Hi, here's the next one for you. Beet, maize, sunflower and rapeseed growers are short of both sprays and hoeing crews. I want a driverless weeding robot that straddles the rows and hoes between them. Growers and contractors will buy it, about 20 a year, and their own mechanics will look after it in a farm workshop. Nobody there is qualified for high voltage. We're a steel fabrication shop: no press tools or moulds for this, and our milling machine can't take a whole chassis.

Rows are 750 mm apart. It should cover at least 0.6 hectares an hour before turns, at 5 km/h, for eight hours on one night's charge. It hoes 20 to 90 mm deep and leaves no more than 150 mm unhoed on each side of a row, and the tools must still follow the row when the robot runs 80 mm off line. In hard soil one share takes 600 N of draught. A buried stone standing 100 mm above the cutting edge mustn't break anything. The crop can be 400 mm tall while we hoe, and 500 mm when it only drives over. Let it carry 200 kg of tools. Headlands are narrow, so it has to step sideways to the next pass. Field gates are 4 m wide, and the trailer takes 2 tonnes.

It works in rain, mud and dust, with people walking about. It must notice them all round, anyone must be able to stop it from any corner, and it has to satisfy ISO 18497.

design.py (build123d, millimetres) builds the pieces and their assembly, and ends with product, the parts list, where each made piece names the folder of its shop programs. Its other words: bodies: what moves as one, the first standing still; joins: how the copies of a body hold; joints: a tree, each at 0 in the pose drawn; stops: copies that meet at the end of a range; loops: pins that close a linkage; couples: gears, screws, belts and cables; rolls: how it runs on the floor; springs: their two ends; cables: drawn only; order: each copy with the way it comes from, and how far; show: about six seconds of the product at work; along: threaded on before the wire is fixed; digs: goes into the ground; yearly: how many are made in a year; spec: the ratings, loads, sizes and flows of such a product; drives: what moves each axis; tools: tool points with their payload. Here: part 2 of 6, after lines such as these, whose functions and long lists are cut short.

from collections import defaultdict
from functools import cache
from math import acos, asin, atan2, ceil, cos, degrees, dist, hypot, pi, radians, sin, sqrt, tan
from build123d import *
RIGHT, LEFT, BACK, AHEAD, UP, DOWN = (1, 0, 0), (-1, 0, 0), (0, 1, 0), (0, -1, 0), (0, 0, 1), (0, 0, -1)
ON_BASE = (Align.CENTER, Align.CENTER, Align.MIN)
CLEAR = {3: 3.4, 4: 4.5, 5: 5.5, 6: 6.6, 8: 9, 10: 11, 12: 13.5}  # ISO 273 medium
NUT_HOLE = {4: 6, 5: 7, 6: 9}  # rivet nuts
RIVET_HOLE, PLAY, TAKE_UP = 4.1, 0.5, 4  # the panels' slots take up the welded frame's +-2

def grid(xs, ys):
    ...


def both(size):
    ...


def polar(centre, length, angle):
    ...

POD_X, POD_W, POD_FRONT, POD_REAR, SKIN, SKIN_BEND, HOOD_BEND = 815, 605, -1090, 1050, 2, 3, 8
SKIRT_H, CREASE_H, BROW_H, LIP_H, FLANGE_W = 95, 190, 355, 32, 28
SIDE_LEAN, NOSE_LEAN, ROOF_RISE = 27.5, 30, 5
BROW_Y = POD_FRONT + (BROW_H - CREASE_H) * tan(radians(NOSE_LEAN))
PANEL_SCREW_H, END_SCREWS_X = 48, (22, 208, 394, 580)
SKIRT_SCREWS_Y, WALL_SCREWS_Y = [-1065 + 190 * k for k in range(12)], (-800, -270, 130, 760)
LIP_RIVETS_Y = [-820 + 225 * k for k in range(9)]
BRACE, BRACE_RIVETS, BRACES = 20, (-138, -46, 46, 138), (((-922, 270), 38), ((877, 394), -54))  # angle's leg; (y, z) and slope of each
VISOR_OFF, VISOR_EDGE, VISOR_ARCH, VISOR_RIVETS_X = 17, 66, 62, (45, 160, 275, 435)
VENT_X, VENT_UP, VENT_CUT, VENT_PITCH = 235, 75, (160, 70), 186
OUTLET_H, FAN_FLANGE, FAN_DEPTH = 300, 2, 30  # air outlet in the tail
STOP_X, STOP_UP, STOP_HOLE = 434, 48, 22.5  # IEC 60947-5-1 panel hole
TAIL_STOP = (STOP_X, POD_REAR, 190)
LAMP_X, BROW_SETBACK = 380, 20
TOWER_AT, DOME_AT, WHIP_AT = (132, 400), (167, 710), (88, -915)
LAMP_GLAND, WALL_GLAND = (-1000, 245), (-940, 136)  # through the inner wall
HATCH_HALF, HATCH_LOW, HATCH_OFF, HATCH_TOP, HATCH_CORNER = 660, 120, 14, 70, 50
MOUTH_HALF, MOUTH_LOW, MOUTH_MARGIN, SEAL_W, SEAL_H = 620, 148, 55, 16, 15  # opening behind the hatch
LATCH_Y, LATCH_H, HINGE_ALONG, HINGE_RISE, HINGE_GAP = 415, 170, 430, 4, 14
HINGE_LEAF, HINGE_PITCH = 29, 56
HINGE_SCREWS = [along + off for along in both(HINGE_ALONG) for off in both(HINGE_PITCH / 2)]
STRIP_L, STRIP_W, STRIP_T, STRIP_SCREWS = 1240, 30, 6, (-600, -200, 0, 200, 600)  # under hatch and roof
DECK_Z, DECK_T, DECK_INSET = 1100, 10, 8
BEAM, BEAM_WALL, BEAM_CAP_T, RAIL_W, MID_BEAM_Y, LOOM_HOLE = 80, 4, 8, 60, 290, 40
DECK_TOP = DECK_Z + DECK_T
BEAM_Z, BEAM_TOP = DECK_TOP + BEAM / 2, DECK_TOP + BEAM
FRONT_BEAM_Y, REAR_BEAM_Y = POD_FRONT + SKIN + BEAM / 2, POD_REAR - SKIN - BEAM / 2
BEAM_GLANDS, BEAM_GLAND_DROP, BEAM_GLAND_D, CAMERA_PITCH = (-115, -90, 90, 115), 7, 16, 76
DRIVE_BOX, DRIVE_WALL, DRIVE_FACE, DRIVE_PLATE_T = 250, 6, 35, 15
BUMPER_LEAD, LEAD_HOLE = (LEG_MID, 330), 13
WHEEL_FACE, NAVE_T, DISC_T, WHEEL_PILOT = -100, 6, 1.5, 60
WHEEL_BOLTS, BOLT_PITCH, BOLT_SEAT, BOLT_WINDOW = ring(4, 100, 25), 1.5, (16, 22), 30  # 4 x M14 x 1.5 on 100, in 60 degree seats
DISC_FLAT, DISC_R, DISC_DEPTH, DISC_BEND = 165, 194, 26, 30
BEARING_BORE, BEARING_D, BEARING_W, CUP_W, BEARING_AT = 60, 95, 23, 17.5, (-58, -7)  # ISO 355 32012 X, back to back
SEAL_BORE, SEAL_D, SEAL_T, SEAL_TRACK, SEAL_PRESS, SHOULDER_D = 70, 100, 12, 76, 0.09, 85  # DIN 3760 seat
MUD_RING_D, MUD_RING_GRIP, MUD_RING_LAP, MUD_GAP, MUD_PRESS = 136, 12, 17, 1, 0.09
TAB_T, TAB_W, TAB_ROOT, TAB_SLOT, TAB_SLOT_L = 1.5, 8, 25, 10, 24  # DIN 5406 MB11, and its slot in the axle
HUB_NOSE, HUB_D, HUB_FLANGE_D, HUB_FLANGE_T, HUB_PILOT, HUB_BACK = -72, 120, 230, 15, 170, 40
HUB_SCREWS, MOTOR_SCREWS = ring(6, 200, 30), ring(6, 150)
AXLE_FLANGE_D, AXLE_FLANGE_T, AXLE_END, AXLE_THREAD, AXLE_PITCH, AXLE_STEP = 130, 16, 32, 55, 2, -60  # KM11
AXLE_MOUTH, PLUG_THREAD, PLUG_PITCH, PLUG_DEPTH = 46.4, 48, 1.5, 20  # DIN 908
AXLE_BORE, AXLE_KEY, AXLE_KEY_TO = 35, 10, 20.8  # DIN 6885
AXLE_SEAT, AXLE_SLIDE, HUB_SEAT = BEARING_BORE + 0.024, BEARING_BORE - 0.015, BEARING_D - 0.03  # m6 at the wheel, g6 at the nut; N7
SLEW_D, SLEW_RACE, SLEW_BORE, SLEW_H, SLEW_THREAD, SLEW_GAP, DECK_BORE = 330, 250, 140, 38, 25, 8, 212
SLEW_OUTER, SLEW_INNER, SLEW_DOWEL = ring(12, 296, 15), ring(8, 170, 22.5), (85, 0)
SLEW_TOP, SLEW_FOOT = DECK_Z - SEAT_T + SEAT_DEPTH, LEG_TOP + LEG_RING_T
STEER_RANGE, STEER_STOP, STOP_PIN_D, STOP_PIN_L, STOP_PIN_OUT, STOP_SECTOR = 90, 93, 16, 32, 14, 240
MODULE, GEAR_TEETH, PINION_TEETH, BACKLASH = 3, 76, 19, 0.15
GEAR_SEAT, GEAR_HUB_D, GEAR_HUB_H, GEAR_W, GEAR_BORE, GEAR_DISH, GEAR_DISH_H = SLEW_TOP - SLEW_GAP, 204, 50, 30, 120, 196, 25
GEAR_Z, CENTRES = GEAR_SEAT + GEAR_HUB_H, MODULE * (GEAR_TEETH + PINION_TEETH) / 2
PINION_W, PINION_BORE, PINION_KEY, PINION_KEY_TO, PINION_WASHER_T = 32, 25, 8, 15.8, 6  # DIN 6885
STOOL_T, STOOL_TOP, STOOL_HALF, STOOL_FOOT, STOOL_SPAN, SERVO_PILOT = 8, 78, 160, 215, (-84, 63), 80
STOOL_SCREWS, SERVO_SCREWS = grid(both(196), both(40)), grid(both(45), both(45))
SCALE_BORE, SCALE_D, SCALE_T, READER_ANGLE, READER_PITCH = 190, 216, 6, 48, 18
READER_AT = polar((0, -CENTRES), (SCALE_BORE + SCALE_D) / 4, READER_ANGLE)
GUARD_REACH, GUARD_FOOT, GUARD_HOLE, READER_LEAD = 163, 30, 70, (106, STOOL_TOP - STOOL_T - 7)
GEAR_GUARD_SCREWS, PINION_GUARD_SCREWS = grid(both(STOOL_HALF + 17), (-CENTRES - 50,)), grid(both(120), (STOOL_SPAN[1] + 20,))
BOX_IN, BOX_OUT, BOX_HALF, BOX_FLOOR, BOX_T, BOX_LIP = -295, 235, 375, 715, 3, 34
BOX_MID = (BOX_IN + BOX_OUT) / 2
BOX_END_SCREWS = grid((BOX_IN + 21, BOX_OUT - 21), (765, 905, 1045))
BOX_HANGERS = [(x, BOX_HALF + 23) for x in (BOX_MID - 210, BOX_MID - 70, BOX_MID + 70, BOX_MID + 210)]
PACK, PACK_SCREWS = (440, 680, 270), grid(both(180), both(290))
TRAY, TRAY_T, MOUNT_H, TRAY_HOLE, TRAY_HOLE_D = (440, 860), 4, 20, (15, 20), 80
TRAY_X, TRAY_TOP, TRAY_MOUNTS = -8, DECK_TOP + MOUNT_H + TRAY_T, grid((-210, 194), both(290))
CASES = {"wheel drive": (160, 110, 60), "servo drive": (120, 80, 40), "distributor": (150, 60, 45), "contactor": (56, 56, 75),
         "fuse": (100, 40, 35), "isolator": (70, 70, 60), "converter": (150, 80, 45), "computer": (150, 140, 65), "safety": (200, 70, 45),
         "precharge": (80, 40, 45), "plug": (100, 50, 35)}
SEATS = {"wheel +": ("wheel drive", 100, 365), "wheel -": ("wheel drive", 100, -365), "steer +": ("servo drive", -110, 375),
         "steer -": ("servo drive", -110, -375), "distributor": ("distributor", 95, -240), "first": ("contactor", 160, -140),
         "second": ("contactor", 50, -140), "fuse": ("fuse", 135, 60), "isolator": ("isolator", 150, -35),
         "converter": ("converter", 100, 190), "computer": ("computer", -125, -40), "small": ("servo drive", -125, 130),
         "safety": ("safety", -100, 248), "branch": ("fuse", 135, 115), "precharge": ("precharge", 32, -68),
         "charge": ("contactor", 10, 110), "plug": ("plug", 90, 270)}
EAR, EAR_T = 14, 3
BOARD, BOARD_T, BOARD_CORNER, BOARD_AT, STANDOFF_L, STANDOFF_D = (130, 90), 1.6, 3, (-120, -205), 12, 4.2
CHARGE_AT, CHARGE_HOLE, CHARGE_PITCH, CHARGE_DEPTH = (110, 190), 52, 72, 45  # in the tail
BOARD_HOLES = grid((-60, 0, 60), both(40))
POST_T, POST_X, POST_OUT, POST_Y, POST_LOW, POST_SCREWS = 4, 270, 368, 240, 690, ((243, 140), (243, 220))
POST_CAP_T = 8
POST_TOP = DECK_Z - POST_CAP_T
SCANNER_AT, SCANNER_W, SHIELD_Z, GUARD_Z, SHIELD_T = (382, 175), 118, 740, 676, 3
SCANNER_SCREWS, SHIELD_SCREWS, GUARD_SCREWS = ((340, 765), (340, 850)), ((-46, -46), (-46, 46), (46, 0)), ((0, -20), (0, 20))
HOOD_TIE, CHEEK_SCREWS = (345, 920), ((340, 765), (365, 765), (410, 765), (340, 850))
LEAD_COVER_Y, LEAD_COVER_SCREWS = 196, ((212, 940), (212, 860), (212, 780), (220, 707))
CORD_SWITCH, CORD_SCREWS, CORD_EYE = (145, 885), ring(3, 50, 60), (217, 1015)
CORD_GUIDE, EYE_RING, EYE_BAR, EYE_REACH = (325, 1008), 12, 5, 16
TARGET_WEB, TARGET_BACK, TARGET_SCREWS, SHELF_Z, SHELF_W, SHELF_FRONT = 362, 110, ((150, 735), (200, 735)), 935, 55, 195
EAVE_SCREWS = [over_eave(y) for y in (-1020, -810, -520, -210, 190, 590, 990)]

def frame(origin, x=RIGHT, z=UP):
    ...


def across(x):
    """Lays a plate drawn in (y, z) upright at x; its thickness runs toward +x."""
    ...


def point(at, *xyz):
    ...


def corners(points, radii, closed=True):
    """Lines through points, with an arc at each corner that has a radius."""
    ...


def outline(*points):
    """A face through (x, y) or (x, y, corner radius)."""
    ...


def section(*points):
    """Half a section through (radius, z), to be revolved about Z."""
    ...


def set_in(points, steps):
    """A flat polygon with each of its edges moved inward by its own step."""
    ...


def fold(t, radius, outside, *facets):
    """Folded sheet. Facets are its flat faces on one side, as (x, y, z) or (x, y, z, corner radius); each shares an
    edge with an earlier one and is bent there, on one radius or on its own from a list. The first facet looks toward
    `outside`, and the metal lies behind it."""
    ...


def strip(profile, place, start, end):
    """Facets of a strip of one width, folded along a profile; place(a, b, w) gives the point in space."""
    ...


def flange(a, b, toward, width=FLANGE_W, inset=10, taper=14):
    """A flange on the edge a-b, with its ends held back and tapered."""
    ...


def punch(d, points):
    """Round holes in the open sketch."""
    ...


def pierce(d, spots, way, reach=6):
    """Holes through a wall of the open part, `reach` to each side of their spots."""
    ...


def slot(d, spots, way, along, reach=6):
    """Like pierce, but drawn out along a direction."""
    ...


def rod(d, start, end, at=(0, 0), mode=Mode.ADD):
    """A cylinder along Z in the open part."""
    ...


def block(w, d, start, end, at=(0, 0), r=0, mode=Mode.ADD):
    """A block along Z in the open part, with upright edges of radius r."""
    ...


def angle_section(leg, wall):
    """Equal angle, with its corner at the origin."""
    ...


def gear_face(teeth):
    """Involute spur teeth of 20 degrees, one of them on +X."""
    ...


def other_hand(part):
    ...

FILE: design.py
def disc_line(off):
    """The wheel disc's section, `off` outside its hollow face."""
    slope = atan2(DISC_DEPTH, DISC_R - DISC_FLAT)
    return [(PLUG_THREAD / 2 + 0.25, -off), (DISC_FLAT + off * tan(slope / 2), -off, DISC_BEND + off), (DISC_R + off * sin(slope), DISC_DEPTH - off * cos(slope))]


def make_wheel_disc():
    """The hub cap holds it; the wheel bolts stand clear in its holes."""
    with BuildPart() as disc:
        revolve(section(*disc_line(0), *disc_line(DISC_T)[::-1]), Axis.Z)
        pierce(BOLT_WINDOW, [(*p, 0) for p in WHEEL_BOLTS], UP)
    return disc.part


HUB_FLANGE = DRIVE_FACE - HUB_FLANGE_T
HUB_OUTSIDE = [(HUB_D / 2 - 1, HUB_NOSE), (HUB_D / 2, HUB_NOSE + 1), (HUB_D / 2, HUB_FLANGE - 3), (HUB_D / 2 + 3, HUB_FLANGE), (HUB_FLANGE_D / 2, HUB_FLANGE),
               (HUB_FLANGE_D / 2, DRIVE_FACE), (HUB_PILOT / 2 - 0.03, DRIVE_FACE), (HUB_PILOT / 2 - 0.03, HUB_BACK - 1), (HUB_PILOT / 2 - 1.03, HUB_BACK)]
SEAL_AT, SHOULDER = HUB_NOSE + 1, (BEARING_AT[0] + BEARING_W, BEARING_AT[1])
# The seal's seat, the first cup's, the shoulder that both cups stand on, and the second cup's, which also pilots the gearmotor
HUB_INSIDE = [(SEAL_D / 2 + 1, HUB_NOSE), (SEAL_D / 2, SEAL_AT), (SEAL_D / 2, SEAL_AT + SEAL_T), (HUB_SEAT / 2 + 1, SEAL_AT + SEAL_T),
              (HUB_SEAT / 2, SEAL_AT + SEAL_T + 1), (HUB_SEAT / 2, SHOULDER[0]), (SHOULDER_D / 2, SHOULDER[0]), (SHOULDER_D / 2, SHOULDER[1]),
              (HUB_SEAT / 2, SHOULDER[1]), (HUB_SEAT / 2, HUB_BACK - 1), (HUB_SEAT / 2 + 1, HUB_BACK)]


def make_hub():
    with BuildPart() as hub:
        revolve(section(*HUB_OUTSIDE, *HUB_INSIDE[::-1]), Axis.Z)
        pierce(CLEAR[12], [(*p, DRIVE_FACE) for p in HUB_SCREWS], UP, 20)
        pierce(CLEAR[8], [(*p, DRIVE_FACE) for p in MOTOR_SCREWS], UP, 20)
    return hub.part


AXLE_FACE, AXLE_NOSE, AXLE_NUT = WHEEL_FACE + NAVE_T, WHEEL_FACE, BEARING_AT[1] + BEARING_W
AXLE_RELIEF = (AXLE_NUT - 1, AXLE_NUT + 3, AXLE_THREAD - 3)  # from, to, diameter
AXLE_OUTSIDE = [(WHEEL_PILOT / 2 - 1.05, AXLE_NOSE), (WHEEL_PILOT / 2 - 0.05, AXLE_NOSE + 1), (WHEEL_PILOT / 2 - 0.05, AXLE_FACE), (AXLE_FLANGE_D / 2, AXLE_FACE),
                (AXLE_FLANGE_D / 2, AXLE_FACE + AXLE_FLANGE_T), (SEAL_BORE / 2, AXLE_FACE + AXLE_FLANGE_T), (SEAL_BORE / 2, BEARING_AT[0] - 1),
                (SEAL_BORE / 2 - 1, BEARING_AT[0]), (AXLE_SEAT / 2, BEARING_AT[0]), (AXLE_SEAT / 2, SHOULDER[0]), (AXLE_SLIDE / 2, SHOULDER[0] + 1),
                (AXLE_SLIDE / 2, AXLE_RELIEF[0] - 1), (AXLE_SLIDE / 2 - 1, AXLE_RELIEF[0]), (AXLE_THREAD / 2, AXLE_RELIEF[0]),
                (AXLE_THREAD / 2, AXLE_END - 1.5), (AXLE_THREAD / 2 - 1.5, AXLE_END)]
AXLE_INSIDE = [(AXLE_MOUTH / 2 + 1, AXLE_NOSE), (AXLE_MOUTH / 2, AXLE_NOSE + 1), (AXLE_MOUTH / 2, AXLE_STEP), (AXLE_BORE / 2, AXLE_STEP),
               (AXLE_BORE / 2, AXLE_END - 1), (AXLE_BORE / 2 + 1, AXLE_END)]


def make_axle():
    start, end, d = AXLE_RELIEF
    with BuildPart() as axle:
        revolve(section(*AXLE_OUTSIDE, *AXLE_INSIDE[::-1]), Axis.Z)
        revolve(section((d / 2, start), (AXLE_THREAD, start), (AXLE_THREAD, end), (d / 2, end)), Axis.Z, mode=Mode.SUBTRACT)
        block(AXLE_KEY_TO, AXLE_KEY, AXLE_STEP, AXLE_END, (AXLE_KEY_TO / 2, 0), mode=Mode.SUBTRACT)
        with BuildSketch(Plane.YZ.offset(PLAY - TAB_ROOT)):
            with Locations((0, AXLE_END)):
                SlotOverall(2 * TAB_SLOT_L, TAB_SLOT, rotation=90)
        extrude(amount=-TAB_SLOT, mode=Mode.SUBTRACT)
        rod(PLUG_THREAD, AXLE_NOSE, AXLE_NOSE + PLUG_DEPTH, mode=Mode.SUBTRACT)
        pierce(14, [(*p, AXLE_FACE) for p in WHEEL_BOLTS], UP, AXLE_FLANGE_T)
    return axle.part


def make_bearing_cup():
    """Drawn, like the cone, from the cone's back face."""
    with BuildPart() as cup:
        revolve(section((44.5, BEARING_W - CUP_W), (BEARING_D / 2, BEARING_W - CUP_W), (BEARING_D / 2, BEARING_W, 1.5), (39.5, BEARING_W)), Axis.Z)
    return cup.part


def make_bearing_cone():
    """Inner ring with its rollers."""
    with BuildPart() as cone:
        revolve(section((BEARING_BORE / 2, 0), (38, 0), (38, 2), (44.2, 2), (44.2, BEARING_W - CUP_W + 1), (40.05, BEARING_W - 2),
                        (35, BEARING_W - 2), (35, BEARING_W), (BEARING_BORE / 2, BEARING_W)), Axis.Z)
    return cone.part


def washer(bore, d, t):
    with BuildPart() as part:
        with BuildSketch():
            Circle(d / 2)
            Circle(bore / 2, mode=Mode.SUBTRACT)
        extrude(amount=t)
    return part.part


def make_hub_seal():
    """The cassette's case, with the lips; its rubber coat is 0.3 over the seat."""
    with BuildPart() as seal:
        add(washer(SEAL_TRACK + 0.1, SEAL_D + 0.3, SEAL_T))
        rod(SEAL_D - 5, 0, 2.1, mode=Mode.SUBTRACT)
    return seal.part


def make_seal_sleeve():
    """The cassette's own stainless track and flinger. It is pressed on the axle and turns with it, so that no lip runs on the axle."""
    with BuildPart() as sleeve:
        rod(SEAL_TRACK, 0, SEAL_T)
        rod(SEAL_D - 6, 0, 2)
        rod(SEAL_BORE - SEAL_PRESS, 0, SEAL_T, mode=Mode.SUBTRACT)
    return sleeve.part


MUD_RING_STEP, MUD_RING_SEAT = AXLE_FACE + AXLE_FLANGE_T, (AXLE_FLANGE_D - MUD_PRESS) / 2
MUD_RING_ENDS = (MUD_RING_STEP - MUD_RING_GRIP, HUB_NOSE + MUD_RING_LAP)
MUD_RING_INSIDE = [(MUD_RING_SEAT + 1, MUD_RING_ENDS[0]), (MUD_RING_SEAT, MUD_RING_ENDS[0] + 1), (MUD_RING_SEAT, MUD_RING_STEP),
                   (HUB_D / 2 + MUD_GAP, MUD_RING_STEP), (HUB_D / 2 + MUD_GAP, MUD_RING_ENDS[1])]


def make_mud_ring():
    """Pressed on the axle's flange, it laps the hub's nose as a labyrinth; the room behind it is packed with grease."""
    with BuildPart() as guard:
        revolve(section(*MUD_RING_INSIDE, *[(MUD_RING_D / 2, z) for z in MUD_RING_ENDS[::-1]]), Axis.Z)
    return guard.part


def make_tab_washer():
    """Its inner tab lies in the axle's slot, and one of the outer ones is bent up into a slot of the nut."""
    # The other outer tabs are drawn flat
    with BuildPart() as lock:
        add(washer(AXLE_THREAD, 67, TAB_T))
        with PolarLocations(36.5, 16, 360 / 17, 360 * 16 / 17):
            Box(8, 6.5, TAB_T, align=ON_BASE)
        block(4, 6.5, 0, TAB_T, (34.5, 0))
        block(TAB_T, 6.5, 0, 6, (36.5 - TAB_T / 2, 0))
        block(4, TAB_W, 0, TAB_T, (-TAB_ROOT - 2, 0))
        block(TAB_T, TAB_W, -3, 0, (-TAB_ROOT - TAB_T / 2, 0))
    return lock.part


def make_axle_nut():
    with BuildPart() as nut:
        add(washer(AXLE_THREAD, 75, 11))
        with PolarLocations(37.5, 4):
            Box(6, 7, 11, align=ON_BASE, mode=Mode.SUBTRACT)
    return nut.part


def make_hub_cap():
    """DIN 908 screw plug, drawn about the underside of its collar."""
    with BuildPart() as cap:
        rod(55, 0, 5)
        rod(PLUG_THREAD, -16, 0)
        extrude(hexagon(24, -5.5), 11, dir=UP, mode=Mode.SUBTRACT)
    return cap.part


def make_wheel_gearmotor():
    """Planetary reducer, motor, brake with encoder, and plug; its spigot only centres it."""
    spigot = (HUB_SEAT - 0.05) / 2
    with BuildPart() as motor:
        revolve(section((41, HUB_BACK - 10), (spigot, HUB_BACK - 10), (spigot, HUB_BACK), (82.5, HUB_BACK), (82.5, 110), (74, 110),
                        *[p for z in range(116, 170, 10) for p in ((74, z), (80, z), (80, z + 4), (74, z + 4))], (74, 172), (50, 172), (50, 208), (44, 214),
                        (0, 214), (0, 70), (28.1, 70), (28.1, 60), (22.6, 60), (22.6, HUB_BACK), (41, HUB_BACK)), Axis.Z)
        block(34, 32, 172, 198, (0, 62), 4)
        pierce(8, [(*p, HUB_BACK) for p in MOTOR_SCREWS], UP, 20)
    return motor.part


def make_wheel_shaft():
    """Its planet carrier runs inside the reducer."""
    with BuildPart() as shaft:
        rod(56, 60.1, 69.9)
        rod(45, AXLE_END + 2, 60.1)
        rod(AXLE_BORE - 0.02, AXLE_STEP + 3, HUB_BACK)
        block(8, AXLE_KEY - 0.02, AXLE_STEP + 6, AXLE_END - 2, (AXLE_KEY_TO - 4.3, 0))
    return shaft.part


# ---------------------------------------------------------------- steering
def make_slewing_outer_ring():
    with BuildPart() as race:
        add(washer(SLEW_RACE + 0.2, SLEW_D, SLEW_H))
        revolve(section((SLEW_RACE / 2, 6), (SLEW_RACE / 2 + 8, SLEW_H / 2 - 4), (SLEW_RACE / 2, SLEW_H - 14)), Axis.Z, mode=Mode.SUBTRACT)
        pierce(12, [(*p, 0) for p in SLEW_OUTER], UP, SLEW_H)
        pierce(CLEAR[12], [(*p, SLEW_H) for p in SLEW_OUTER], UP, SLEW_H - SLEW_THREAD)
    return race.part


def make_slewing_inner_ring():
    """With its ball row; it stands on the leg ring, centred by the pilot and clocked by a dowel in a radial slot."""
    height, lift = GEAR_SEAT - SLEW_FOOT, SLEW_TOP - SLEW_H - SLEW_FOOT
    with BuildPart() as race:
        revolve(section((SLEW_BORE / 2, 0), (SLEW_RACE / 2, 0), (SLEW_RACE / 2, lift + 6.1), (SLEW_RACE / 2 + 7.9, lift + SLEW_H / 2 - 4),
                        (SLEW_RACE / 2, lift + SLEW_H - 14.1), (SLEW_RACE / 2, height), (SLEW_BORE / 2, height)), Axis.Z)
        pierce(CLEAR[12], [(*p, 0) for p in SLEW_INNER], UP, height)
        slot(10.02, [(*SLEW_DOWEL, 0)], UP, RIGHT, 14)
    return race.part


GEAR_TIP, GEAR_H, PINION_TIP = MODULE * (GEAR_TEETH / 2 + 1), GEAR_HUB_H + GEAR_W, MODULE * (PINION_TEETH / 2 + 1)
GEAR_OUTSIDE = [(SLEW_BORE / 2 - 1.03, -6), (SLEW_BORE / 2 - 0.03, -5), (SLEW_BORE / 2 - 0.03, 0), (GEAR_HUB_D / 2, 0), (GEAR_HUB_D / 2, GEAR_HUB_H),
                (GEAR_TIP, GEAR_HUB_H), (GEAR_TIP, GEAR_H)]
GEAR_INSIDE = [(GEAR_BORE / 2, -6), (GEAR_BORE / 2, GEAR_H - GEAR_DISH_H - 2), (GEAR_BORE / 2 + 2, GEAR_H - GEAR_DISH_H),
               (GEAR_DISH / 2, GEAR_H - GEAR_DISH_H), (GEAR_DISH / 2, GEAR_H)]
PINION_OUTSIDE = [(PINION_TIP, 0), (PINION_TIP, PINION_W)]
PINION_INSIDE = [(PINION_BORE / 2, 0), (PINION_BORE / 2, PINION_W - 0.5), (PINION_BORE / 2 + 0.5, PINION_W)]
STOP_PIN_AT = (GEAR_HUB_D / 2 + STOP_PIN_OUT - STOP_PIN_L, 0, DECK_Z + DECK_T / 2 - GEAR_SEAT)


def make_steering_gear():
    with BuildPart() as gear:
        revolve(section(*GEAR_OUTSIDE[:5], (0, GEAR_HUB_H), (0, -6)), Axis.Z)
        extrude(Pos(0, 0, GEAR_HUB_H) * gear_face(GEAR_TEETH), GEAR_W, dir=UP)
        revolve(section(*GEAR_INSIDE, (0, GEAR_H), (0, -6)), Axis.Z, mode=Mode.SUBTRACT)
        pierce(CLEAR[12], [(*p, 0) for p in SLEW_INNER], UP, GEAR_H)
        pierce(STOP_PIN_D, [(GEAR_HUB_D / 2, *STOP_PIN_AT[1:])], RIGHT, GEAR_HUB_D / 2)
    return gear.part


def make_steering_pinion():
    with BuildPart() as pinion:
        extrude(gear_face(PINION_TEETH), PINION_W, dir=UP)
        revolve(section(*PINION_INSIDE, (0, PINION_W), (0, 0)), Axis.Z, mode=Mode.SUBTRACT)
        block(PINION_KEY_TO, PINION_KEY, 0, PINION_W, (PINION_KEY_TO / 2, 0), mode=Mode.SUBTRACT)
    return pinion.part


def make_pinion_washer():
    return washer(CLEAR[10], 36, PINION_WASHER_T)


READER_SEAT = Pos(*READER_AT, STOOL_TOP - STOOL_T) * Rot(0, 0, READER_ANGLE - 90)
READER_SCREWS = [polar(READER_AT, off, READER_ANGLE - 90) for off in both(READER_PITCH / 2)]


def hat(t, foot, start, end):
    """Top, legs and feet of a bridge over the steering gear."""
    profile = [(-foot, t), (-STOOL_HALF, t), (-STOOL_HALF, STOOL_TOP), (STOOL_HALF, STOOL_TOP), (STOOL_HALF, t), (foot, t)]
    facets = strip(profile, lambda x, z, y: (x, y, z), start, end)
    return [facets[k] for k in (2, 1, 3, 0, 4)]


def make_motor_stool():
    with BuildPart() as stool:
        add(fold(STOOL_T, 10, UP, *hat(STOOL_T, STOOL_FOOT, *STOOL_SPAN)))
        pierce(SERVO_PILOT, [(0, 0, STOOL_TOP)], UP, 10)
        pierce(8, [(*p, STOOL_TOP) for p in SERVO_SCREWS], UP, 10)
        pierce(CLEAR[4], [(*p, STOOL_TOP) for p in READER_SCREWS], UP, 10)
        pierce(CLEAR[10] + 1, [(*p, 0) for p in STOOL_SCREWS], UP, 10)  # room to set the backlash
    return stool.part


def make_gear_guard():
    """Drawn about the pinion's axis, like the stool."""
    far = -CENTRES - GUARD_REACH
    with BuildPart() as guard:
        add(fold(SKIN, SKIN_BEND, UP, *hat(SKIN, STOOL_HALF + GUARD_FOOT, far, STOOL_SPAN[0] - 1),
                 flange(*[(x, far, STOOL_TOP) for x in both(STOOL_HALF)], DOWN, STOOL_TOP - 2, 7, 0)))
        pierce(GUARD_HOLE, [(0, -CENTRES, STOOL_TOP)], UP)
        pierce(CLEAR[6], [(*p, 0) for p in GEAR_GUARD_SCREWS], UP)
    return guard.part


def make_pinion_guard():
    """Closes the stool's open side."""
    y = STOOL_SPAN[1] + 1 + SKIN
    with BuildPart() as guard:
        add(fold(SKIN, SKIN_BEND, BACK, *strip([(y, STOOL_TOP), (y, SKIN), (y + GUARD_FOOT, SKIN)], lambda y, z, x: (x, y, z), *both(STOOL_HALF))))
        pierce(LEAD_HOLE, [(READER_LEAD[0], y, READER_LEAD[1])], BACK)
        pierce(CLEAR[6], [(*p, 0) for p in PINION_GUARD_SCREWS], UP)
    return guard.part


def make_steering_gearmotor():
    """Flange, planetary reducer, servo motor, brake and encoder."""
    with BuildPart() as motor:
        rod(SERVO_PILOT - 0.05, -4, 0)
        block(110, 110, 0, 12, r=10)
        rod(100, 12, 105)
        block(80, 80, 105, 215, r=14)
        rod(74, 215, 250)
        block(30, 26, 170, 200, (0, 50), 4)
        rod(35.2, -4, 20, mode=Mode.SUBTRACT)
        pierce(CLEAR[8], [(*p, 0) for p in SERVO_SCREWS], UP, 12)
    return motor.part


def make_steering_shaft():
    """Drawn about the pinion's lower face."""
    with BuildPart() as shaft:
        rod(35, PINION_W, DECK_TOP + STOOL_TOP - GEAR_Z + 19.9)
        rod(PINION_BORE - 0.02, 1, PINION_W)
        block(7, PINION_KEY - 0.02, 3, PINION_W - 2, (PINION_KEY_TO - 3.8, 0))
        rod(10, 0, 24, mode=Mode.SUBTRACT)
    return shaft.part


def make_encoder_ring():
    """Its spigot centres it in the gear."""
    with BuildPart() as scale:
        rod(SCALE_D, 0, SCALE_T)
        rod(GEAR_DISH - 0.1, -3, 0)
        rod(SCALE_BORE, -3, SCALE_T, mode=Mode.SUBTRACT)
    return scale.part


def make_encoder_head():
    with BuildPart() as head:
        block(32, 20, -13, 0, r=3)
        pierce(4, [(x, 0, 0) for x in both(READER_PITCH / 2)], UP, 11)
    return head.part


# ---------------------------------------------------------------- pods
SIDE_OUT = Vector(cos(radians(SIDE_LEAN)), 0, sin(radians(SIDE_LEAN)))
NOSE_OUT = Vector(0, -cos(radians(NOSE_LEAN)), sin(radians(NOSE_LEAN)))
ROOF_OUT = Vector(0, -sin(radians(ROOF_RISE)), cos(radians(ROOF_RISE)))
ROOF_BACK = ROOF_OUT.cross(Vector(RIGHT))


def on_side(y, z, off=0):
    return Vector(POD_W - (z - SKIRT_H) * tan(radians(SIDE_LEAN)) + off / SIDE_OUT.X, y, z)


def on_roof(x, y, off=0):
    return Vector(x, y, BROW_H + (y - BROW_Y) * tan(radians(ROOF_RISE)) + off / ROOF_OUT.Z)


def on_ridge(y, off=0):
    return on_side(y, on_roof(0, y, off).Z, off)


def on_nose(x, up, off=0):
    """`up` is measured along the slope from the crease."""
    return Vector(x, POD_FRONT, CREASE_H) + NOSE_OUT.cross(Vector(RIGHT)) * up + NOSE_OUT * off


def brow(nose_off, roof_off):
    """The y at which planes off the nose and off the roof meet."""
    start, way = on_nose(0, 0, nose_off), NOSE_OUT.cross(Vector(RIGHT))
    return (start + way * ((on_roof(0, 0, roof_off) - start).dot(ROOF_OUT) / way.dot(ROOF_OUT))).Y


def rivet_row(a, b, toward, count, margin=42):
    """Rivets along the middle of the flange on the edge a-b."""
    first, last, _, tip = flange(a, b, toward, 17, margin, 0)
    return [tip + (last - first) * (k / (count - 1) if count > 1 else 0.5) for k in range(count)]


INNER_BROW = brow(0, -SKIN)
NOSE_CORNERS = [Vector(SKIN, POD_FRONT, CREASE_H), on_side(POD_FRONT, CREASE_H, -SKIN), on_ridge(INNER_BROW, -SKIN), on_roof(SKIN, INNER_BROW, -SKIN)]
TAIL_CORNERS = [Vector(SKIN, POD_REAR, SKIRT_H + 5), on_side(POD_REAR, SKIRT_H + 1, -SKIN), on_ridge(POD_REAR, -SKIN), on_roof(SKIN, POD_REAR, -SKIN)]
NOSE_CHEEK = on_side(POD_FRONT, SKIRT_H + 1, -SKIN)
# Rivet places on the face between the two sheets
NOSE_SIDE_RIVETS = rivet_row(NOSE_CORNERS[1], NOSE_CORNERS[2], BACK, 3) + rivet_row(NOSE_CHEEK, NOSE_CORNERS[1], BACK, 2, 34)
NOSE_WALL_RIVETS = rivet_row(NOSE_CORNERS[0], NOSE_CORNERS[3], BACK, 2, 55)
TAIL_SIDE_RIVETS = rivet_row(TAIL_CORNERS[1], TAIL_CORNERS[2], AHEAD, 5)
TAIL_WALL_RIVETS = rivet_row(TAIL_CORNERS[0], TAIL_CORNERS[3], AHEAD, 3, 60)
TAIL_ROOF_RIVETS = rivet_row(TAIL_CORNERS[2], TAIL_CORNERS[3], -ROOF_BACK, 3)
VISOR_RIVETS = [on_roof(x, BROW_Y + BROW_SETBACK, -SKIN) for x in VISOR_RIVETS_X]
BRACE_SEATS = [frame(on_side(*spot) - SIDE_OUT * SKIN, -SIDE_OUT, Vector(BACK) * cos(radians(slope)) + SIDE_OUT.cross(Vector(BACK)) * sin(radians(slope)))
               for spot, slope in BRACES]
BRACE_SPOTS = [point(seat, 0, 0, along) for seat in BRACE_SEATS for along in BRACE_RIVETS]
LIP_RIVETS = [on_roof(0, y) - Vector(0, 0, LIP_H - 12) for y in LIP_RIVETS_Y]
LAMP_SEAT = on_roof(LAMP_X, BROW_Y + BROW_SETBACK + 2, SKIN)
RIDGE_WAY = (on_ridge(1) - on_ridge(0)).normalized()
ROOF_IN = ROOF_OUT.cross(RIDGE_WAY)
HINGE_MIDDLE = on_ridge(0, HATCH_OFF) + ROOF_IN * (HATCH_TOP + HINGE_GAP) + ROOF_OUT * HINGE_RISE
HINGE_SEATS = [HINGE_MIDDLE + RIDGE_WAY * along for along in both(HINGE_ALONG)]


def beside_hinges(panel, places, rise=0):
    """Spots along the screw line of the "roof" or the "hatch", `rise` over its outer face."""
    side, drop = {"roof": (1, HINGE_RISE + HATCH_OFF), "hatch": (-1, HINGE_RISE)}[panel]
    return [HINGE_MIDDLE + RIDGE_WAY * along + ROOF_IN * (side * HINGE_LEAF) + ROOF_OUT * (rise - drop) for along in places]


def mouth(grow):
    """The opening behind the hatch."""
    top = lambda y: on_side(y, on_ridge(y).Z - MOUTH_MARGIN)
    points = [on_side(-MOUTH_HALF, MOUTH_LOW), on_side(MOUTH_HALF, MOUTH_LOW), top(MOUTH_HALF), top(-MOUTH_HALF)]
    return Face(corners(set_in(points, [-grow] * 4), [25 + grow] * 4))


def hood(fittings):
    """Skirt, side, roof and lip in one sheet."""
    lip = [on_roof(-SKIN, BROW_Y), on_roof(-SKIN, POD_REAR)]
    with BuildPart() as part:
        add(fold(SKIN, HOOD_BEND, SIDE_OUT,
                 [on_side(POD_FRONT, SKIRT_H), on_side(POD_REAR, SKIRT_H), on_ridge(POD_REAR), on_ridge(BROW_Y), on_side(POD_FRONT, CREASE_H)],
                 [(POD_W, POD_FRONT, 0), (POD_W, POD_REAR, 0), (POD_W, POD_REAR, SKIRT_H), (POD_W, POD_FRONT, SKIRT_H)],
                 [on_ridge(BROW_Y), on_ridge(POD_REAR), *lip[::-1]],
                 [*lip, *[(p.X, p.Y, p.Z - LIP_H, 5) for p in lip[::-1]]]))
        extrude(mouth(0), 5, both=True, mode=Mode.SUBTRACT)
        slot(CLEAR[6], [(POD_W, y, BEAM_Z - DECK_Z) for y in SKIRT_SCREWS_Y], RIGHT, BACK)
        pierce(RIVET_HOLE, NOSE_SIDE_RIVETS + TAIL_SIDE_RIVETS + BRACE_SPOTS, SIDE_OUT)
        pierce(RIVET_HOLE, VISOR_RIVETS + TAIL_ROOF_RIVETS, ROOF_OUT)
        pierce(CLEAR[5], beside_hinges("roof", [*HINGE_SCREWS, *STRIP_SCREWS]), ROOF_OUT)
        pierce(RIVET_HOLE, LIP_RIVETS, RIGHT, 3)
        pierce(CLEAR[8], [LAMP_SEAT], ROOF_OUT)
        pierce(CLEAR[12], [on_roof(*p) for p in fittings], ROOF_OUT)
    return part.part


def make_left_hood():
    return hood([TOWER_AT, DOME_AT])


def make_right_hood():
    return other_hand(hood([WHIP_AT]))


def make_hood_brace():
    """Stiffens the hood's side across each upper corner."""
    with BuildPart() as brace:
        extrude(angle_section(BRACE, SKIN), BRACE_RIVETS[-1] + 12, both=True)
        pierce(RIVET_HOLE, [(0, (BRACE + SKIN) / 2, along) for along in BRACE_RIVETS], RIGHT, SKIN)
    return brace.part

def make_pod_wall():
    notch, top = BEAM_TOP - DECK_Z + 1, lambda y: on_roof(0, y).Z - SKIN - HOOD_BEND - 1
    front, rear, shoulder = FRONT_BEAM_Y + BEAM / 2 + 8, REAR_BEAM_Y - BEAM / 2 - 8, brow(0, -SKIN - HOOD_BEND - 1)
    mid = [MID_BEAM_Y + y for y in both(BEAM / 2 + 8)]
    with BuildPart() as wall:
        with BuildSketch():
            add(outline((POD_FRONT, notch), (front, notch, 2), (front, 0), (mid[0], 0), (mid[0], notch + 3, 4), (mid[1], notch + 3, 4), (mid[1], 0), (rear, 0),
                        (rear, notch, 2), (POD_REAR, notch), (POD_REAR, top(POD_REAR)), (shoulder, top(shoulder)), (POD_FRONT, CREASE_H)))
            punch(RIVET_HOLE, [(p.Y, p.Z) for p in LIP_RIVETS + NOSE_WALL_RIVETS + TAIL_WALL_RIVETS])
            with Locations(*grid(WALL_SCREWS_Y, (BEAM_Z - DECK_Z,))):
                SlotCenterToCenter(TAKE_UP, CLEAR[6], mode=Mode.SUBTRACT)
            punch(NUT_HOLE[6], [(y, z - DECK_Z) for y, z in EAVE_SCREWS])
            punch(LOOM_HOLE, [WALL_GLAND])
            punch(LEAD_HOLE, [LAMP_GLAND])
        extrude(amount=SKIN)
    return wall.part


def vent_cut():
    with BuildSketch() as cut:
        RectangleRounded(*VENT_CUT, 4)
        with Locations(*grid(both(VENT_PITCH / 2), (0,))):
            Circle(CLEAR[4] / 2)
    return cut.sketch


def pod_end(y, cheek):
    """The lower outline that nose and tail share."""
    return [(SKIN, y, 0), (cheek.X, y, 0), cheek]


@cache
def make_left_nose():
    low_in, low_out, high_out, high_in = NOSE_CORNERS
    with BuildPart() as nose:
        add(fold(SKIN, SKIN_BEND, NOSE_OUT, NOSE_CORNERS, [*pod_end(POD_FRONT, NOSE_CHEEK), low_out, low_in],
                 flange(low_out, high_out, BACK), flange(high_out, high_in, ROOF_BACK, 36), flange(low_in, high_in, BACK, inset=14), flange(NOSE_CHEEK, low_out, BACK, taper=8)))
        extrude(frame(on_nose(VENT_X, VENT_UP), RIGHT, NOSE_OUT) * vent_cut(), 4, both=True, mode=Mode.SUBTRACT)
        pierce(STOP_HOLE, [on_nose(STOP_X, STOP_UP)], NOSE_OUT, 4)
        slot(CLEAR[6], [(x, POD_FRONT, PANEL_SCREW_H) for x in END_SCREWS_X], BACK, RIGHT)
        pierce(RIVET_HOLE, NOSE_SIDE_RIVETS, SIDE_OUT, 3)
        pierce(RIVET_HOLE, NOSE_WALL_RIVETS, RIGHT, 3)
        pierce(RIVET_HOLE, VISOR_RIVETS, ROOF_OUT, 3)
        pierce(CLEAR[8], [LAMP_SEAT], ROOF_OUT, 7)
    return nose.part


def make_right_nose():
    return other_hand(make_left_nose())


@cache
def make_left_tail():
    low_in, low_out, high_out, high_in = TAIL_CORNERS
    with BuildPart() as tail:
        add(fold(SKIN, SKIN_BEND, BACK, [*pod_end(POD_REAR, low_out), high_out, high_in],
                 flange(low_out, high_out, AHEAD), flange(high_out, high_in, -ROOF_BACK), flange(low_in, high_in, AHEAD, inset=14)))
        extrude(frame((VENT_X, POD_REAR, OUTLET_H), RIGHT, BACK) * vent_cut(), 4, both=True, mode=Mode.SUBTRACT)
        pierce(STOP_HOLE, [TAIL_STOP], BACK)
        pierce(CHARGE_HOLE, [(CHARGE_AT[0], POD_REAR, CHARGE_AT[1])], BACK)
        pierce(CLEAR[4], [(CHARGE_AT[0] + x, POD_REAR, CHARGE_AT[1]) for x in both(CHARGE_PITCH / 2)], BACK)
        slot(CLEAR[6], [(x, POD_REAR, PANEL_SCREW_H) for x in END_SCREWS_X], BACK, RIGHT)
        slot(RIVET_HOLE, TAIL_SIDE_RIVETS, SIDE_OUT, BACK, 3)
        slot(RIVET_HOLE, TAIL_WALL_RIVETS, RIGHT, BACK, 3)
        slot(RIVET_HOLE, TAIL_ROOF_RIVETS, ROOF_OUT, ROOF_BACK, 3)
    return tail.part


def make_right_tail():
    return other_hand(make_left_tail())


@cache
def make_left_visor():
    """Keeps rain off the vent, with an arch for the stop button."""
    y, back = brow(VISOR_OFF, SKIN), BROW_Y + 45
    edge, width = on_nose(0, VISOR_EDGE, VISOR_OFF), on_ridge(BROW_Y).X - 4
    with BuildPart() as visor:
        add(fold(SKIN, SKIN_BEND, NOSE_OUT,
                 [on_roof(0, y, SKIN), on_roof(width, y, SKIN), (on_side(0, edge.Z).X, edge.Y, edge.Z, 5), (*edge, 5)],
                 [on_roof(0, y, SKIN), on_roof(width, y, SKIN), (*on_roof(width - 4, back, SKIN), 5), (*on_roof(0, back, SKIN), 5)]))
        pierce(2 * VISOR_ARCH, [on_nose(STOP_X, STOP_UP + 12, VISOR_OFF)], NOSE_OUT)
        pierce(RIVET_HOLE, VISOR_RIVETS, ROOF_OUT)
        pierce(CLEAR[8], [LAMP_SEAT], ROOF_OUT)
    return visor.part


def make_right_visor():
    return other_hand(make_left_visor())


LATCH_SEATS = [on_side(y, LATCH_H) + SIDE_OUT * HATCH_OFF for y in both(LATCH_Y)]


@cache
def make_left_hatch():
    ridge = [on_ridge(y, HATCH_OFF) for y in both(HATCH_HALF)]
    with BuildPart() as hatch:
        add(fold(SKIN, HOOD_BEND, SIDE_OUT,
                 [*ridge, *[(*on_side(y, HATCH_LOW, HATCH_OFF), HATCH_CORNER) for y in both(HATCH_HALF)[::-1]]],
                 [*ridge, *[(*(p + ROOF_IN * HATCH_TOP), 8) for p in ridge[::-1]]]))
        pierce(STOP_HOLE, LATCH_SEATS, SIDE_OUT)
        pierce(CLEAR[5], beside_hinges("hatch", [*HINGE_SCREWS, *STRIP_SCREWS]), ROOF_OUT)
    return hatch.part


def make_right_hatch():
    return other_hand(make_left_hatch())


def make_hinge_strip():
    """Spreads the hinges' moment along the thin panel, and takes their screws."""
    with BuildPart() as bar:
        with BuildSketch():
            Rectangle(STRIP_W, STRIP_T)
        extrude(amount=STRIP_L / 2, both=True)
        pierce(5, [(0, 0, along) for along in (*HINGE_SCREWS, *STRIP_SCREWS)], BACK)
    return bar.part


def make_left_hatch_seal():
    """At its free height, a fifth of which the hatch squeezes away."""
    # The profile is hollow, and overlaps the hood's outer face and the hatch's inner face alike
    middle = Pos(SIDE_OUT * (HATCH_OFF - SKIN) / 2)
    with BuildPart() as seal:
        extrude(middle * mouth(SEAL_W + 1), SEAL_H / 2, both=True)
        extrude(middle * mouth(1), SEAL_H / 2, both=True, mode=Mode.SUBTRACT)
    return seal.part


def make_right_hatch_seal():
    return other_hand(make_left_hatch_seal())


def make_hinge_base():
    """Friction hinge about X; its bridge stops the leaf upright."""
    floor = -HATCH_OFF - HINGE_RISE
    with BuildPart() as base:
        block(80, 44, floor, floor + HINGE_RISE, (0, 16), 4)
        for x in both(31):
            block(18, 12, floor, 12, (x, 0), 2)
        block(60, 6, 7, 12, (0, 3))
        with Locations(Rot(0, 90, 0)):
            Cylinder(2.5, 60)
        pierce(CLEAR[5], [(x, HINGE_LEAF, floor) for x in both(HINGE_PITCH / 2)], UP, 5)
    return base.part


def make_hinge_leaf():
    with BuildPart() as leaf:
        block(80, 24, -HINGE_RISE, 0, (0, -26), 4)
        block(43.8, 16, -HINGE_RISE, 0, (0, -8))
        with Locations(Rot(0, 90, 0)):
            Cylinder(5.5, 43.8)
        pierce(5, [(0, 0, 0)], RIGHT, 30)
        pierce(CLEAR[5], [(x, -HINGE_LEAF, 0) for x in both(HINGE_PITCH / 2)], UP, 5)
    return leaf.part


LATCH_DEPTH, CAM_T, CAM_L, CAM_HALF, CAM_RAMP = HATCH_OFF + SKIN, 6, 45, 13, 5


def make_latch_body():
    with BuildPart() as body:
        rod(28, 0, 6)
        rod(22, -LATCH_DEPTH + 0.2, 0)
        rod(12.05, -LATCH_DEPTH, 6, mode=Mode.SUBTRACT)
    return body.part


def make_latch_handle():
    with BuildPart() as handle:
        rod(12, -LATCH_DEPTH, 7)
        rod(20, 6.1, 32)
        extrude(Plane.XZ * outline((-10, 26), (10, 26), (38, 32, 2), (38, 39, 3), (0, 45, 40), (-38, 39, 3), (-38, 32, 2)), 7, both=True)
        block(8, 8, 0.2 - LATCH_DEPTH - CAM_T, -LATCH_DEPTH)
        rod(5, -LATCH_DEPTH - CAM_T, -6, mode=Mode.SUBTRACT)
    return handle.part


def make_latch_cam():
    """Ramps on its flanks and tip draw the hatch down on the seal."""
    with BuildPart() as cam:
        with BuildSketch():
            add(outline((-11, -CAM_HALF, 8), (CAM_L, -CAM_HALF, 3), (CAM_L, CAM_HALF, 3), (-11, CAM_HALF, 8)))
            Rectangle(8.05, 8.05, mode=Mode.SUBTRACT)
        extrude(amount=CAM_T)
        for edge in both(CAM_HALF):
            extrude(across(14) * outline((edge / 6, CAM_T), (edge, CAM_T), (edge, CAM_T - CAM_RAMP)), CAM_L, dir=RIGHT, mode=Mode.SUBTRACT)
        extrude(Plane.XZ * outline((CAM_L - 10, CAM_T), (CAM_L, CAM_T), (CAM_L, CAM_T - CAM_RAMP)), CAM_HALF, both=True, mode=Mode.SUBTRACT)
    return cam.part


def make_latch_nut():
    return nut(22, 27, 5)


def make_vent_grille():
    """Louvred frame with a filter mat."""
    with BuildPart() as grille:
        block(210, 96, 0, 12, r=6)
        for x, y in grid((-54, 0, 54), (-30, -15, 0, 15, 30)):
            block(50, 7, 0, 12, (x, y), mode=Mode.SUBTRACT)
        pierce(4, [(x, 0, 0) for x in both(VENT_PITCH / 2)], UP, 9)
    return grille.part


def make_fan():
    """Two impellers in one frame, with finger guards."""
    with BuildPart() as fan:
        block(VENT_PITCH + 16, 80, -FAN_FLANGE, 0, r=6)
        block(*VENT_CUT, -FAN_DEPTH, 0, r=4)
        for x in both(40):
            rod(62, 2 - FAN_DEPTH, 0, (x, 0), mode=Mode.SUBTRACT)
            for y in range(-18, 19, 9):
                block(44, 6, -FAN_DEPTH, 0, (x, y), mode=Mode.SUBTRACT)
        pierce(CLEAR[4], [(x, 0, 0) for x in both(VENT_PITCH / 2)], UP, FAN_FLANGE)
    return fan.part


def make_stop_button():
    with BuildPart() as button:
        revolve(section((0, -16), (11, -16), (11, 1), (15, 1), (15, 10), (12, 10), (12, 17), (20, 19), (20, 28, 4), (0, 32)), Axis.Z)
    return button.part


def make_stop_collar():
    return washer(STOP_HOLE, 60, 1)


def make_stop_contacts():
    with BuildPart() as contacts:
        block(40, 32, 0, 48, r=3)
        rod(22, 0, 16, mode=Mode.SUBTRACT)
    return contacts.part


LAMP_MIDDLE = Pos(0, -28, 66) * Rot(100, 0, 0)


def make_work_lamp():
    """Finned LED floodlight on its stirrup, with an M8 nut in the foot."""
    with BuildPart() as housing:
        block(96, 96, -12, 22, r=14)
        for x in range(-32, 33, 16):
            block(5, 70, -26, -12, (x, 0))
        block(80, 80, 18, 22, r=8, mode=Mode.SUBTRACT)
    with BuildPart() as lamp:
        block(40, 28, 0, 4, r=4)
        rod(15, 0, 12)
        rod(8, 0, 12, mode=Mode.SUBTRACT)
        for x in both(16):
            extrude(across(x - 2) * outline((-12, 2), (12, 2), (-12, 34), (-34, 26)), 4, dir=RIGHT)
        add(LAMP_MIDDLE * housing.part)
    return lamp.part


def make_lamp_lens():
    with BuildPart() as lens:
        block(80, 80, 18, 20, r=8)
        with Locations((0, 0, 20)), GridLocations(18, 18, 4, 4):
            Cone(8, 4, 3, align=ON_BASE)
    return lens.part


def make_signal_tower():
    with BuildPart() as tower:
        rod(12, -12, 0)
        revolve(section((0, 0), (25, 0), *[p for z in (30, 60, 90) for p in ((25, z), (26.5, z), (26.5, z + 6), (25, z + 6))], (25, 120), (26.5, 120), (26.5, 128, 3), (0, 128)), Axis.Z)
    return tower.part


def dome():
    with BuildPart() as antenna:
        revolve(section((0, -12), (6, -12), (6, 0), (60, 0), (66, 4), (66, 16, 3), (44, 33, 30), (0, 36)), Axis.Z)
    return antenna.part


def make_satellite_antenna():
    return dome()


def make_roof_antenna():
    """Satellite and cellular aerials under one dome."""
    return dome()


def make_whip_antenna():
    with BuildPart() as antenna:
        revolve(section((0, -12), (6, -12), (6, 0), (13, 0), (13, 14), (7, 32), (5, 128, 3), (0, 128)), Axis.Z)
    return antenna.part


def make_panel_nut():
    return nut(12, 17, 6)


def make_charge_socket():
    """With its cap on."""
    with BuildPart() as inlet:
        block(CHARGE_PITCH + 16, 66, 0, 12, r=10)
        rod(58, 12, 24)
        rod(CHARGE_HOLE - 1, -CHARGE_DEPTH, 0)
        pierce(4, [(x, 0, 0) for x in both(CHARGE_PITCH / 2)], UP, 9)
    return inlet.part


# ---------------------------------------------------------------- battery boxes
def make_battery_box():
    half, top = BOX_HALF - BOX_T, DECK_Z
    sides = strip([(BOX_IN, top), (BOX_IN, BOX_FLOOR), (BOX_OUT, BOX_FLOOR), (BOX_OUT, top)], lambda x, z, y: (x, y, z), *both(half))
    lips = [flange((x, y, BOX_FLOOR), (x, y, top), (BOX_MID - x, 0, 0), BOX_LIP, 12, 20) for x in (BOX_IN, BOX_OUT) for y in both(half)]
    with BuildPart() as box:
        add(fold(BOX_T, 3, DOWN, sides[1], sides[0], sides[2], *lips))
        pierce(NUT_HOLE[6], [(x, y, z) for x, z in BOX_END_SCREWS for y in both(half)], BACK, 4)
        pierce(CLEAR[8], [(BOX_MID + x, y, BOX_FLOOR) for x, y in PACK_SCREWS], UP)
    return box.part


def make_box_end():
    """Drawn about the box's middle; its flange hangs the box from the deck."""
    half, inner = (BOX_OUT - BOX_IN) / 2, BOX_HALF - BOX_T
    with BuildPart() as end:
        add(fold(BOX_T, 3, AHEAD, [(-half, inner, DECK_Z), (half, inner, DECK_Z), (half, inner, BOX_FLOOR, 6), (-half, inner, BOX_FLOOR, 6)],
                 [(-half, inner, DECK_Z), (half, inner, DECK_Z), (half, inner + 44, DECK_Z, 8), (-half, inner + 44, DECK_Z, 8)]))
        pierce(CLEAR[6], [(x - BOX_MID, inner, z) for x, z in BOX_END_SCREWS], BACK)
        pierce(CLEAR[10], [(x - BOX_MID, y, DECK_Z) for x, y in BOX_HANGERS], UP)
    return end.part


PACK_POSTS = [(TRAY_HOLE[0] - BOX_MID + x, TRAY_HOLE[1]) for x in both(20)]
PACK_BUS = (TRAY_HOLE[0] - BOX_MID, TRAY_HOLE[1] + 25)
PACK_TOP = BOX_FLOOR + BOX_T + PACK[2] + 15


def make_battery():
    """Its two leads come sealed out of glands, and end in the battery plug; an M12 socket beside them is the BMS's."""
    with BuildPart() as pack:
        block(*PACK[:2], 0, PACK[2] - 20, r=15)
        block(PACK[0] - 30, PACK[1] - 30, PACK[2] - 20, PACK[2], r=15)
        for post in PACK_POSTS:
            rod(28, PACK[2], PACK[2] + 15, post)
        rod(16, PACK[2], PACK[2] + 15, PACK_BUS)
        pierce(8, [(*p, 0) for p in PACK_SCREWS], UP, 18)
    return pack.part


def case_screws(kind, x=0, y=0):
    return [(x + side * (CASES[kind][0] + EAR) / 2, y) for side in both(1)]


def make_tray():
    with BuildPart() as tray:
        with BuildSketch():
            with Locations((TRAY_X, 0)):
                RectangleRounded(*TRAY, 15)
            punch(CLEAR[6], TRAY_MOUNTS)
            punch(TRAY_HOLE_D, [TRAY_HOLE])
            punch(4, [p for seat in SEATS.values() for p in case_screws(*seat)])
            punch(STANDOFF_D, [(BOARD_AT[0] + x, BOARD_AT[1] + y) for x, y in BOARD_HOLES])
        extrude(amount=TRAY_T)
    return tray.part


def make_rubber_mount():
    with BuildPart() as mount:
        rod(25, 0, MOUNT_H)
        rod(6, -9, 0)
        rod(6, MOUNT_H - 9, MOUNT_H, mode=Mode.SUBTRACT)
    return mount.part


def case(kind, fins=0, round_body=False):
    """A housing on a foot plate, with a row of sockets on top."""
    length, width, height = CASES[kind]
    with BuildPart() as part:
        block(length + 2 * EAR, width * 0.6, 0, EAR_T, r=4)
        if round_body:
            rod(length - 2, EAR_T, height - 10)
        else:
            block(length, width, 0, height - 10, r=4)
        block(length * 0.8, 22, height - 10, height, r=3)
        for y in (side * (17 + 8 * k) for k in range(fins) for side in both(1)):
            block(length - 12, 3, height - 10, height - 2, (0, y))
        pierce(CLEAR[4], [(*p, 0) for p in case_screws(kind)], UP, EAR_T)
    return part.part


def make_wheel_drive():
    return case("wheel drive", 5)


def make_steering_drive():
    return case("servo drive", 3)


def make_actuator_driver():
    return case("computer", 4)


def make_radio_receiver():
    return case("servo drive", 1)


def make_router():
    return case("servo drive")


def make_distributor():
    return case("distributor")


def make_contactor():
    return case("contactor", round_body=True)


def make_precharge_relay():
    return case("precharge", 1)


def make_battery_plug():
    return case("plug")


def make_main_fuse():
    return case("fuse")


def make_branch_fuses():
    return case("fuse")


def make_isolator():
    return case("isolator", round_body=True)


def make_converter():
    return case("converter", 3)


def make_vision_computer():
    return case("computer", 6)


def make_safety_controller():
    return case("safety")


def make_controller_board():
    with BuildPart() as board:
        with BuildSketch():
            RectangleRounded(*BOARD, BOARD_CORNER)
            punch(3.2, BOARD_HOLES)
        extrude(amount=BOARD_T)
    return board.part


def make_tool_camera():
    """On the front beam's rear face, looking down at the rows just ahead of the hoes."""
    with BuildPart() as camera:
        block(CAMERA_PITCH + 18, 44, 0, 4, r=5)
        block(56, 56, 4, 50, r=6)
        with Locations(Plane((0, -20, 32), z_dir=AHEAD).location):
            Cylinder(16, 30, align=ON_BASE)
        pierce(CLEAR[6], [(x, 0, 0) for x in both(CAMERA_PITCH / 2)], UP, 4)
    return camera.part


# ---------------------------------------------------------------- corner posts
def make_post_cap():
    with BuildPart() as cap:
        with BuildSketch():
            add(outline((225, 122, 8), (POST_X + 12, 122, 10), (POST_OUT + 4, POST_Y - 50, 15), (POST_OUT + 4, POST_Y + 6, 12), (225, POST_Y + 6, 8)))
            punch(CLEAR[8], POST_SCREWS)
        extrude(amount=POST_CAP_T)
    return cap.part


def make_scanner_post():
    web = [(POST_Y, POST_TOP), (POST_Y, POST_LOW), (208, POST_LOW, 5), (168, 838, 10), (98, 850, 35), (98, 925, 35), (150, 945, 8), (150, POST_TOP)]
    with BuildPart() as post:
        add(fold(POST_T, 5, LEFT, [(POST_X, *p) for p in web],
                 [(POST_X, POST_Y, POST_TOP), (POST_X, POST_Y, POST_LOW), (POST_OUT, POST_Y, POST_LOW, 6), (POST_OUT, POST_Y, POST_TOP)]))
        with BuildSketch(Plane.YZ.offset(POST_X)):
            with Locations((190, 1005)):
                RectangleRounded(44, 90, 8)
        extrude(amount=POST_T, mode=Mode.SUBTRACT)
        pierce(CLEAR[5], [(POST_X, CORD_SWITCH[0] + y, CORD_SWITCH[1] + z) for y, z in CORD_SCREWS], RIGHT)
        pierce(CLEAR[5], [(POST_X, *p) for p in LEAD_COVER_SCREWS], RIGHT)
        pierce(CLEAR[6], [(x, POST_Y, z) for x, z in (*SCANNER_SCREWS, HOOD_TIE, CORD_GUIDE)], BACK)
    return post.part


def make_lead_cover():
    """Keeps stalks off the scanner's plug and lead."""
    x, back, top, low = POST_X + POST_T, POST_Y - POST_T - 6, 952, SHIELD_Z + 8
    with BuildPart() as cover:
        add(fold(SKIN, SKIN_BEND, LEFT, [(x, LEAD_COVER_Y, top), (x, back, top, 4), (x, back, POST_LOW + 5, 4), (x, 210, POST_LOW + 5, 4), (x, 204, low - 6), (x, LEAD_COVER_Y, low - 6)],
                 [(x, LEAD_COVER_Y, top), (x, LEAD_COVER_Y, low), (x + 46, LEAD_COVER_Y, low, 4), (x + 46, LEAD_COVER_Y, top, 4)]))
        pierce(NUT_HOLE[5], [(x, *p) for p in LEAD_COVER_SCREWS], RIGHT)
    return cover.part


def make_cord_eye():
    with BuildPart() as eye:
        rod(6, -14, 0)
        rod(13, 0, 4)
        with Locations(Pos(0, 0, EYE_REACH) * Rot(90, 0, 0)):
            Torus(EYE_RING, EYE_BAR / 2)
    return eye.part


HOOD_BACK = POST_Y - POST_T
HOOD_FRONT = HOOD_BACK - SCANNER_W - 2 * SKIN


def make_scanner_hood():
    inner, outer, low, knee, top, crest = 322, 446, SHIELD_Z + SHIELD_T, 825, 935, 368
    face, slope = strip([(outer, low), (outer, knee), (crest, top)], lambda x, z, y: (x, y, z), HOOD_FRONT, HOOD_BACK)
    slope = [Vector(p) + Vector(0, way * 5.5, 0) for p, way in zip(slope, (1, -1, -1, 1))]
    cheeks = [[(outer, y, low), (outer, y, knee - 3), (outer - 7, y, knee + 4), (crest - 3, y, top), (inner, y, top, 6), (inner, y, low, 4)] for y in (HOOD_FRONT, HOOD_BACK)]
    with BuildPart() as part:
        add(fold(SKIN, SKIN_BEND, RIGHT, face, slope, *cheeks))
        pierce(CLEAR[6], [(x, HOOD_BACK, z) for x, z in (*SCANNER_SCREWS, HOOD_TIE)] + [(x, HOOD_FRONT, z) for x, z in CHEEK_SCREWS], BACK)
    return part.part


SCANNER_TAPS = {s: [(x - SCANNER_AT[0], s * SCANNER_W / 2, z - SHIELD_Z - SHIELD_T) for x, z in screws] for s, screws in ((1, SCANNER_SCREWS), (-1, CHEEK_SCREWS))}


def make_scanner():
    """Laser scanner, hung window down; drawn about its axis at the shield."""
    with BuildPart() as scanner:
        extrude(Plane.XZ * outline((-56, 0), (56, 0), (56, 75), (10, 135), (-56, 135)), SCANNER_W / 2, both=True)
        revolve(section((0, 0), (34, 0), (34, -8), (36, -8), (36, -12), (37, -52), (37, GUARD_Z - SHIELD_Z), (0, GUARD_Z - SHIELD_Z)), Axis.Z)
        pierce(6, SCANNER_TAPS[1] + SCANNER_TAPS[-1], BACK, 12)
        pierce(5, [(*p, 0) for p in SHIELD_SCREWS] + [(*p, GUARD_Z - SHIELD_Z) for p in GUARD_SCREWS], UP, 10)
    return scanner.part


def make_scanner_shield():
    with BuildPart() as shield:
        with BuildSketch():
            add(outline((-60, -80, 8), (135, -80, 60), (135, 95, 60), (0, 95, 10), (0, 59, 3), (-60, 59, 4)))
            punch(76, [(0, 0)])
            punch(CLEAR[5], SHIELD_SCREWS)
        extrude(amount=SHIELD_T)
    return shield.part


def make_scanner_guard():
    with BuildPart() as guard:
        with BuildSketch():
            add(outline((-45, -55, 20), (90, -55, 50), (90, 70, 50), (-45, 70, 20)))
            punch(CLEAR[5], GUARD_SCREWS)
        extrude(amount=SHIELD_T)
    return guard.part


def make_cord_switch():
    with BuildPart() as switch:
        rod(76, 0, 28)
        rod(24, 28, 42)
        pierce(5, [(*p, 0) for p in CORD_SCREWS], UP, 10)
    return switch.part


def make_target_post():
    face = [(TARGET_WEB, POST_TOP), (TARGET_WEB, POST_LOW), (335, POST_LOW, 5), (315, 825, 20), (278, 850, 25), (280, 915, 25), (298, 955, 20), (292, POST_TOP)]
    web = [(POST_Y, POST_TOP), (POST_Y, POST_LOW), (TARGET_BACK, POST_LOW, 6), (TARGET_BACK, SHELF_Z), (205, SHELF_Z), (205, POST_TOP)]
    shelf = [(TARGET_WEB, -TARGET_BACK, SHELF_Z), (TARGET_WEB, -SHELF_FRONT, SHELF_Z), (TARGET_WEB + SHELF_W, -SHELF_FRONT, SHELF_Z, 6),
             (TARGET_WEB + SHELF_W, -TARGET_BACK, SHELF_Z, 6)]
    with BuildPart() as post:
        add(fold(POST_T, 5, RIGHT, [(TARGET_WEB, -y, *rest) for y, *rest in web], [(x, -POST_Y, *rest) for x, *rest in face], shelf))
        pierce(NUT_HOLE[6], [(TARGET_WEB, -y, z) for y, z in TARGET_SCREWS], RIGHT)
        pierce(CLEAR[6], [(TARGET_WEB, -CORD_EYE[0], CORD_EYE[1])], RIGHT)
    return post.part


def make_shelf_gusset():
    """Drawn about the corner under the shelf, which it clears."""
    with BuildPart() as gusset:
        with BuildSketch():
            add(outline((6, 0), (SHELF_W - 6, 0), (SHELF_W - 16, -85, 5), (0, -85), (0, -6)))
        extrude(amount=POST_T)
    return gusset.part
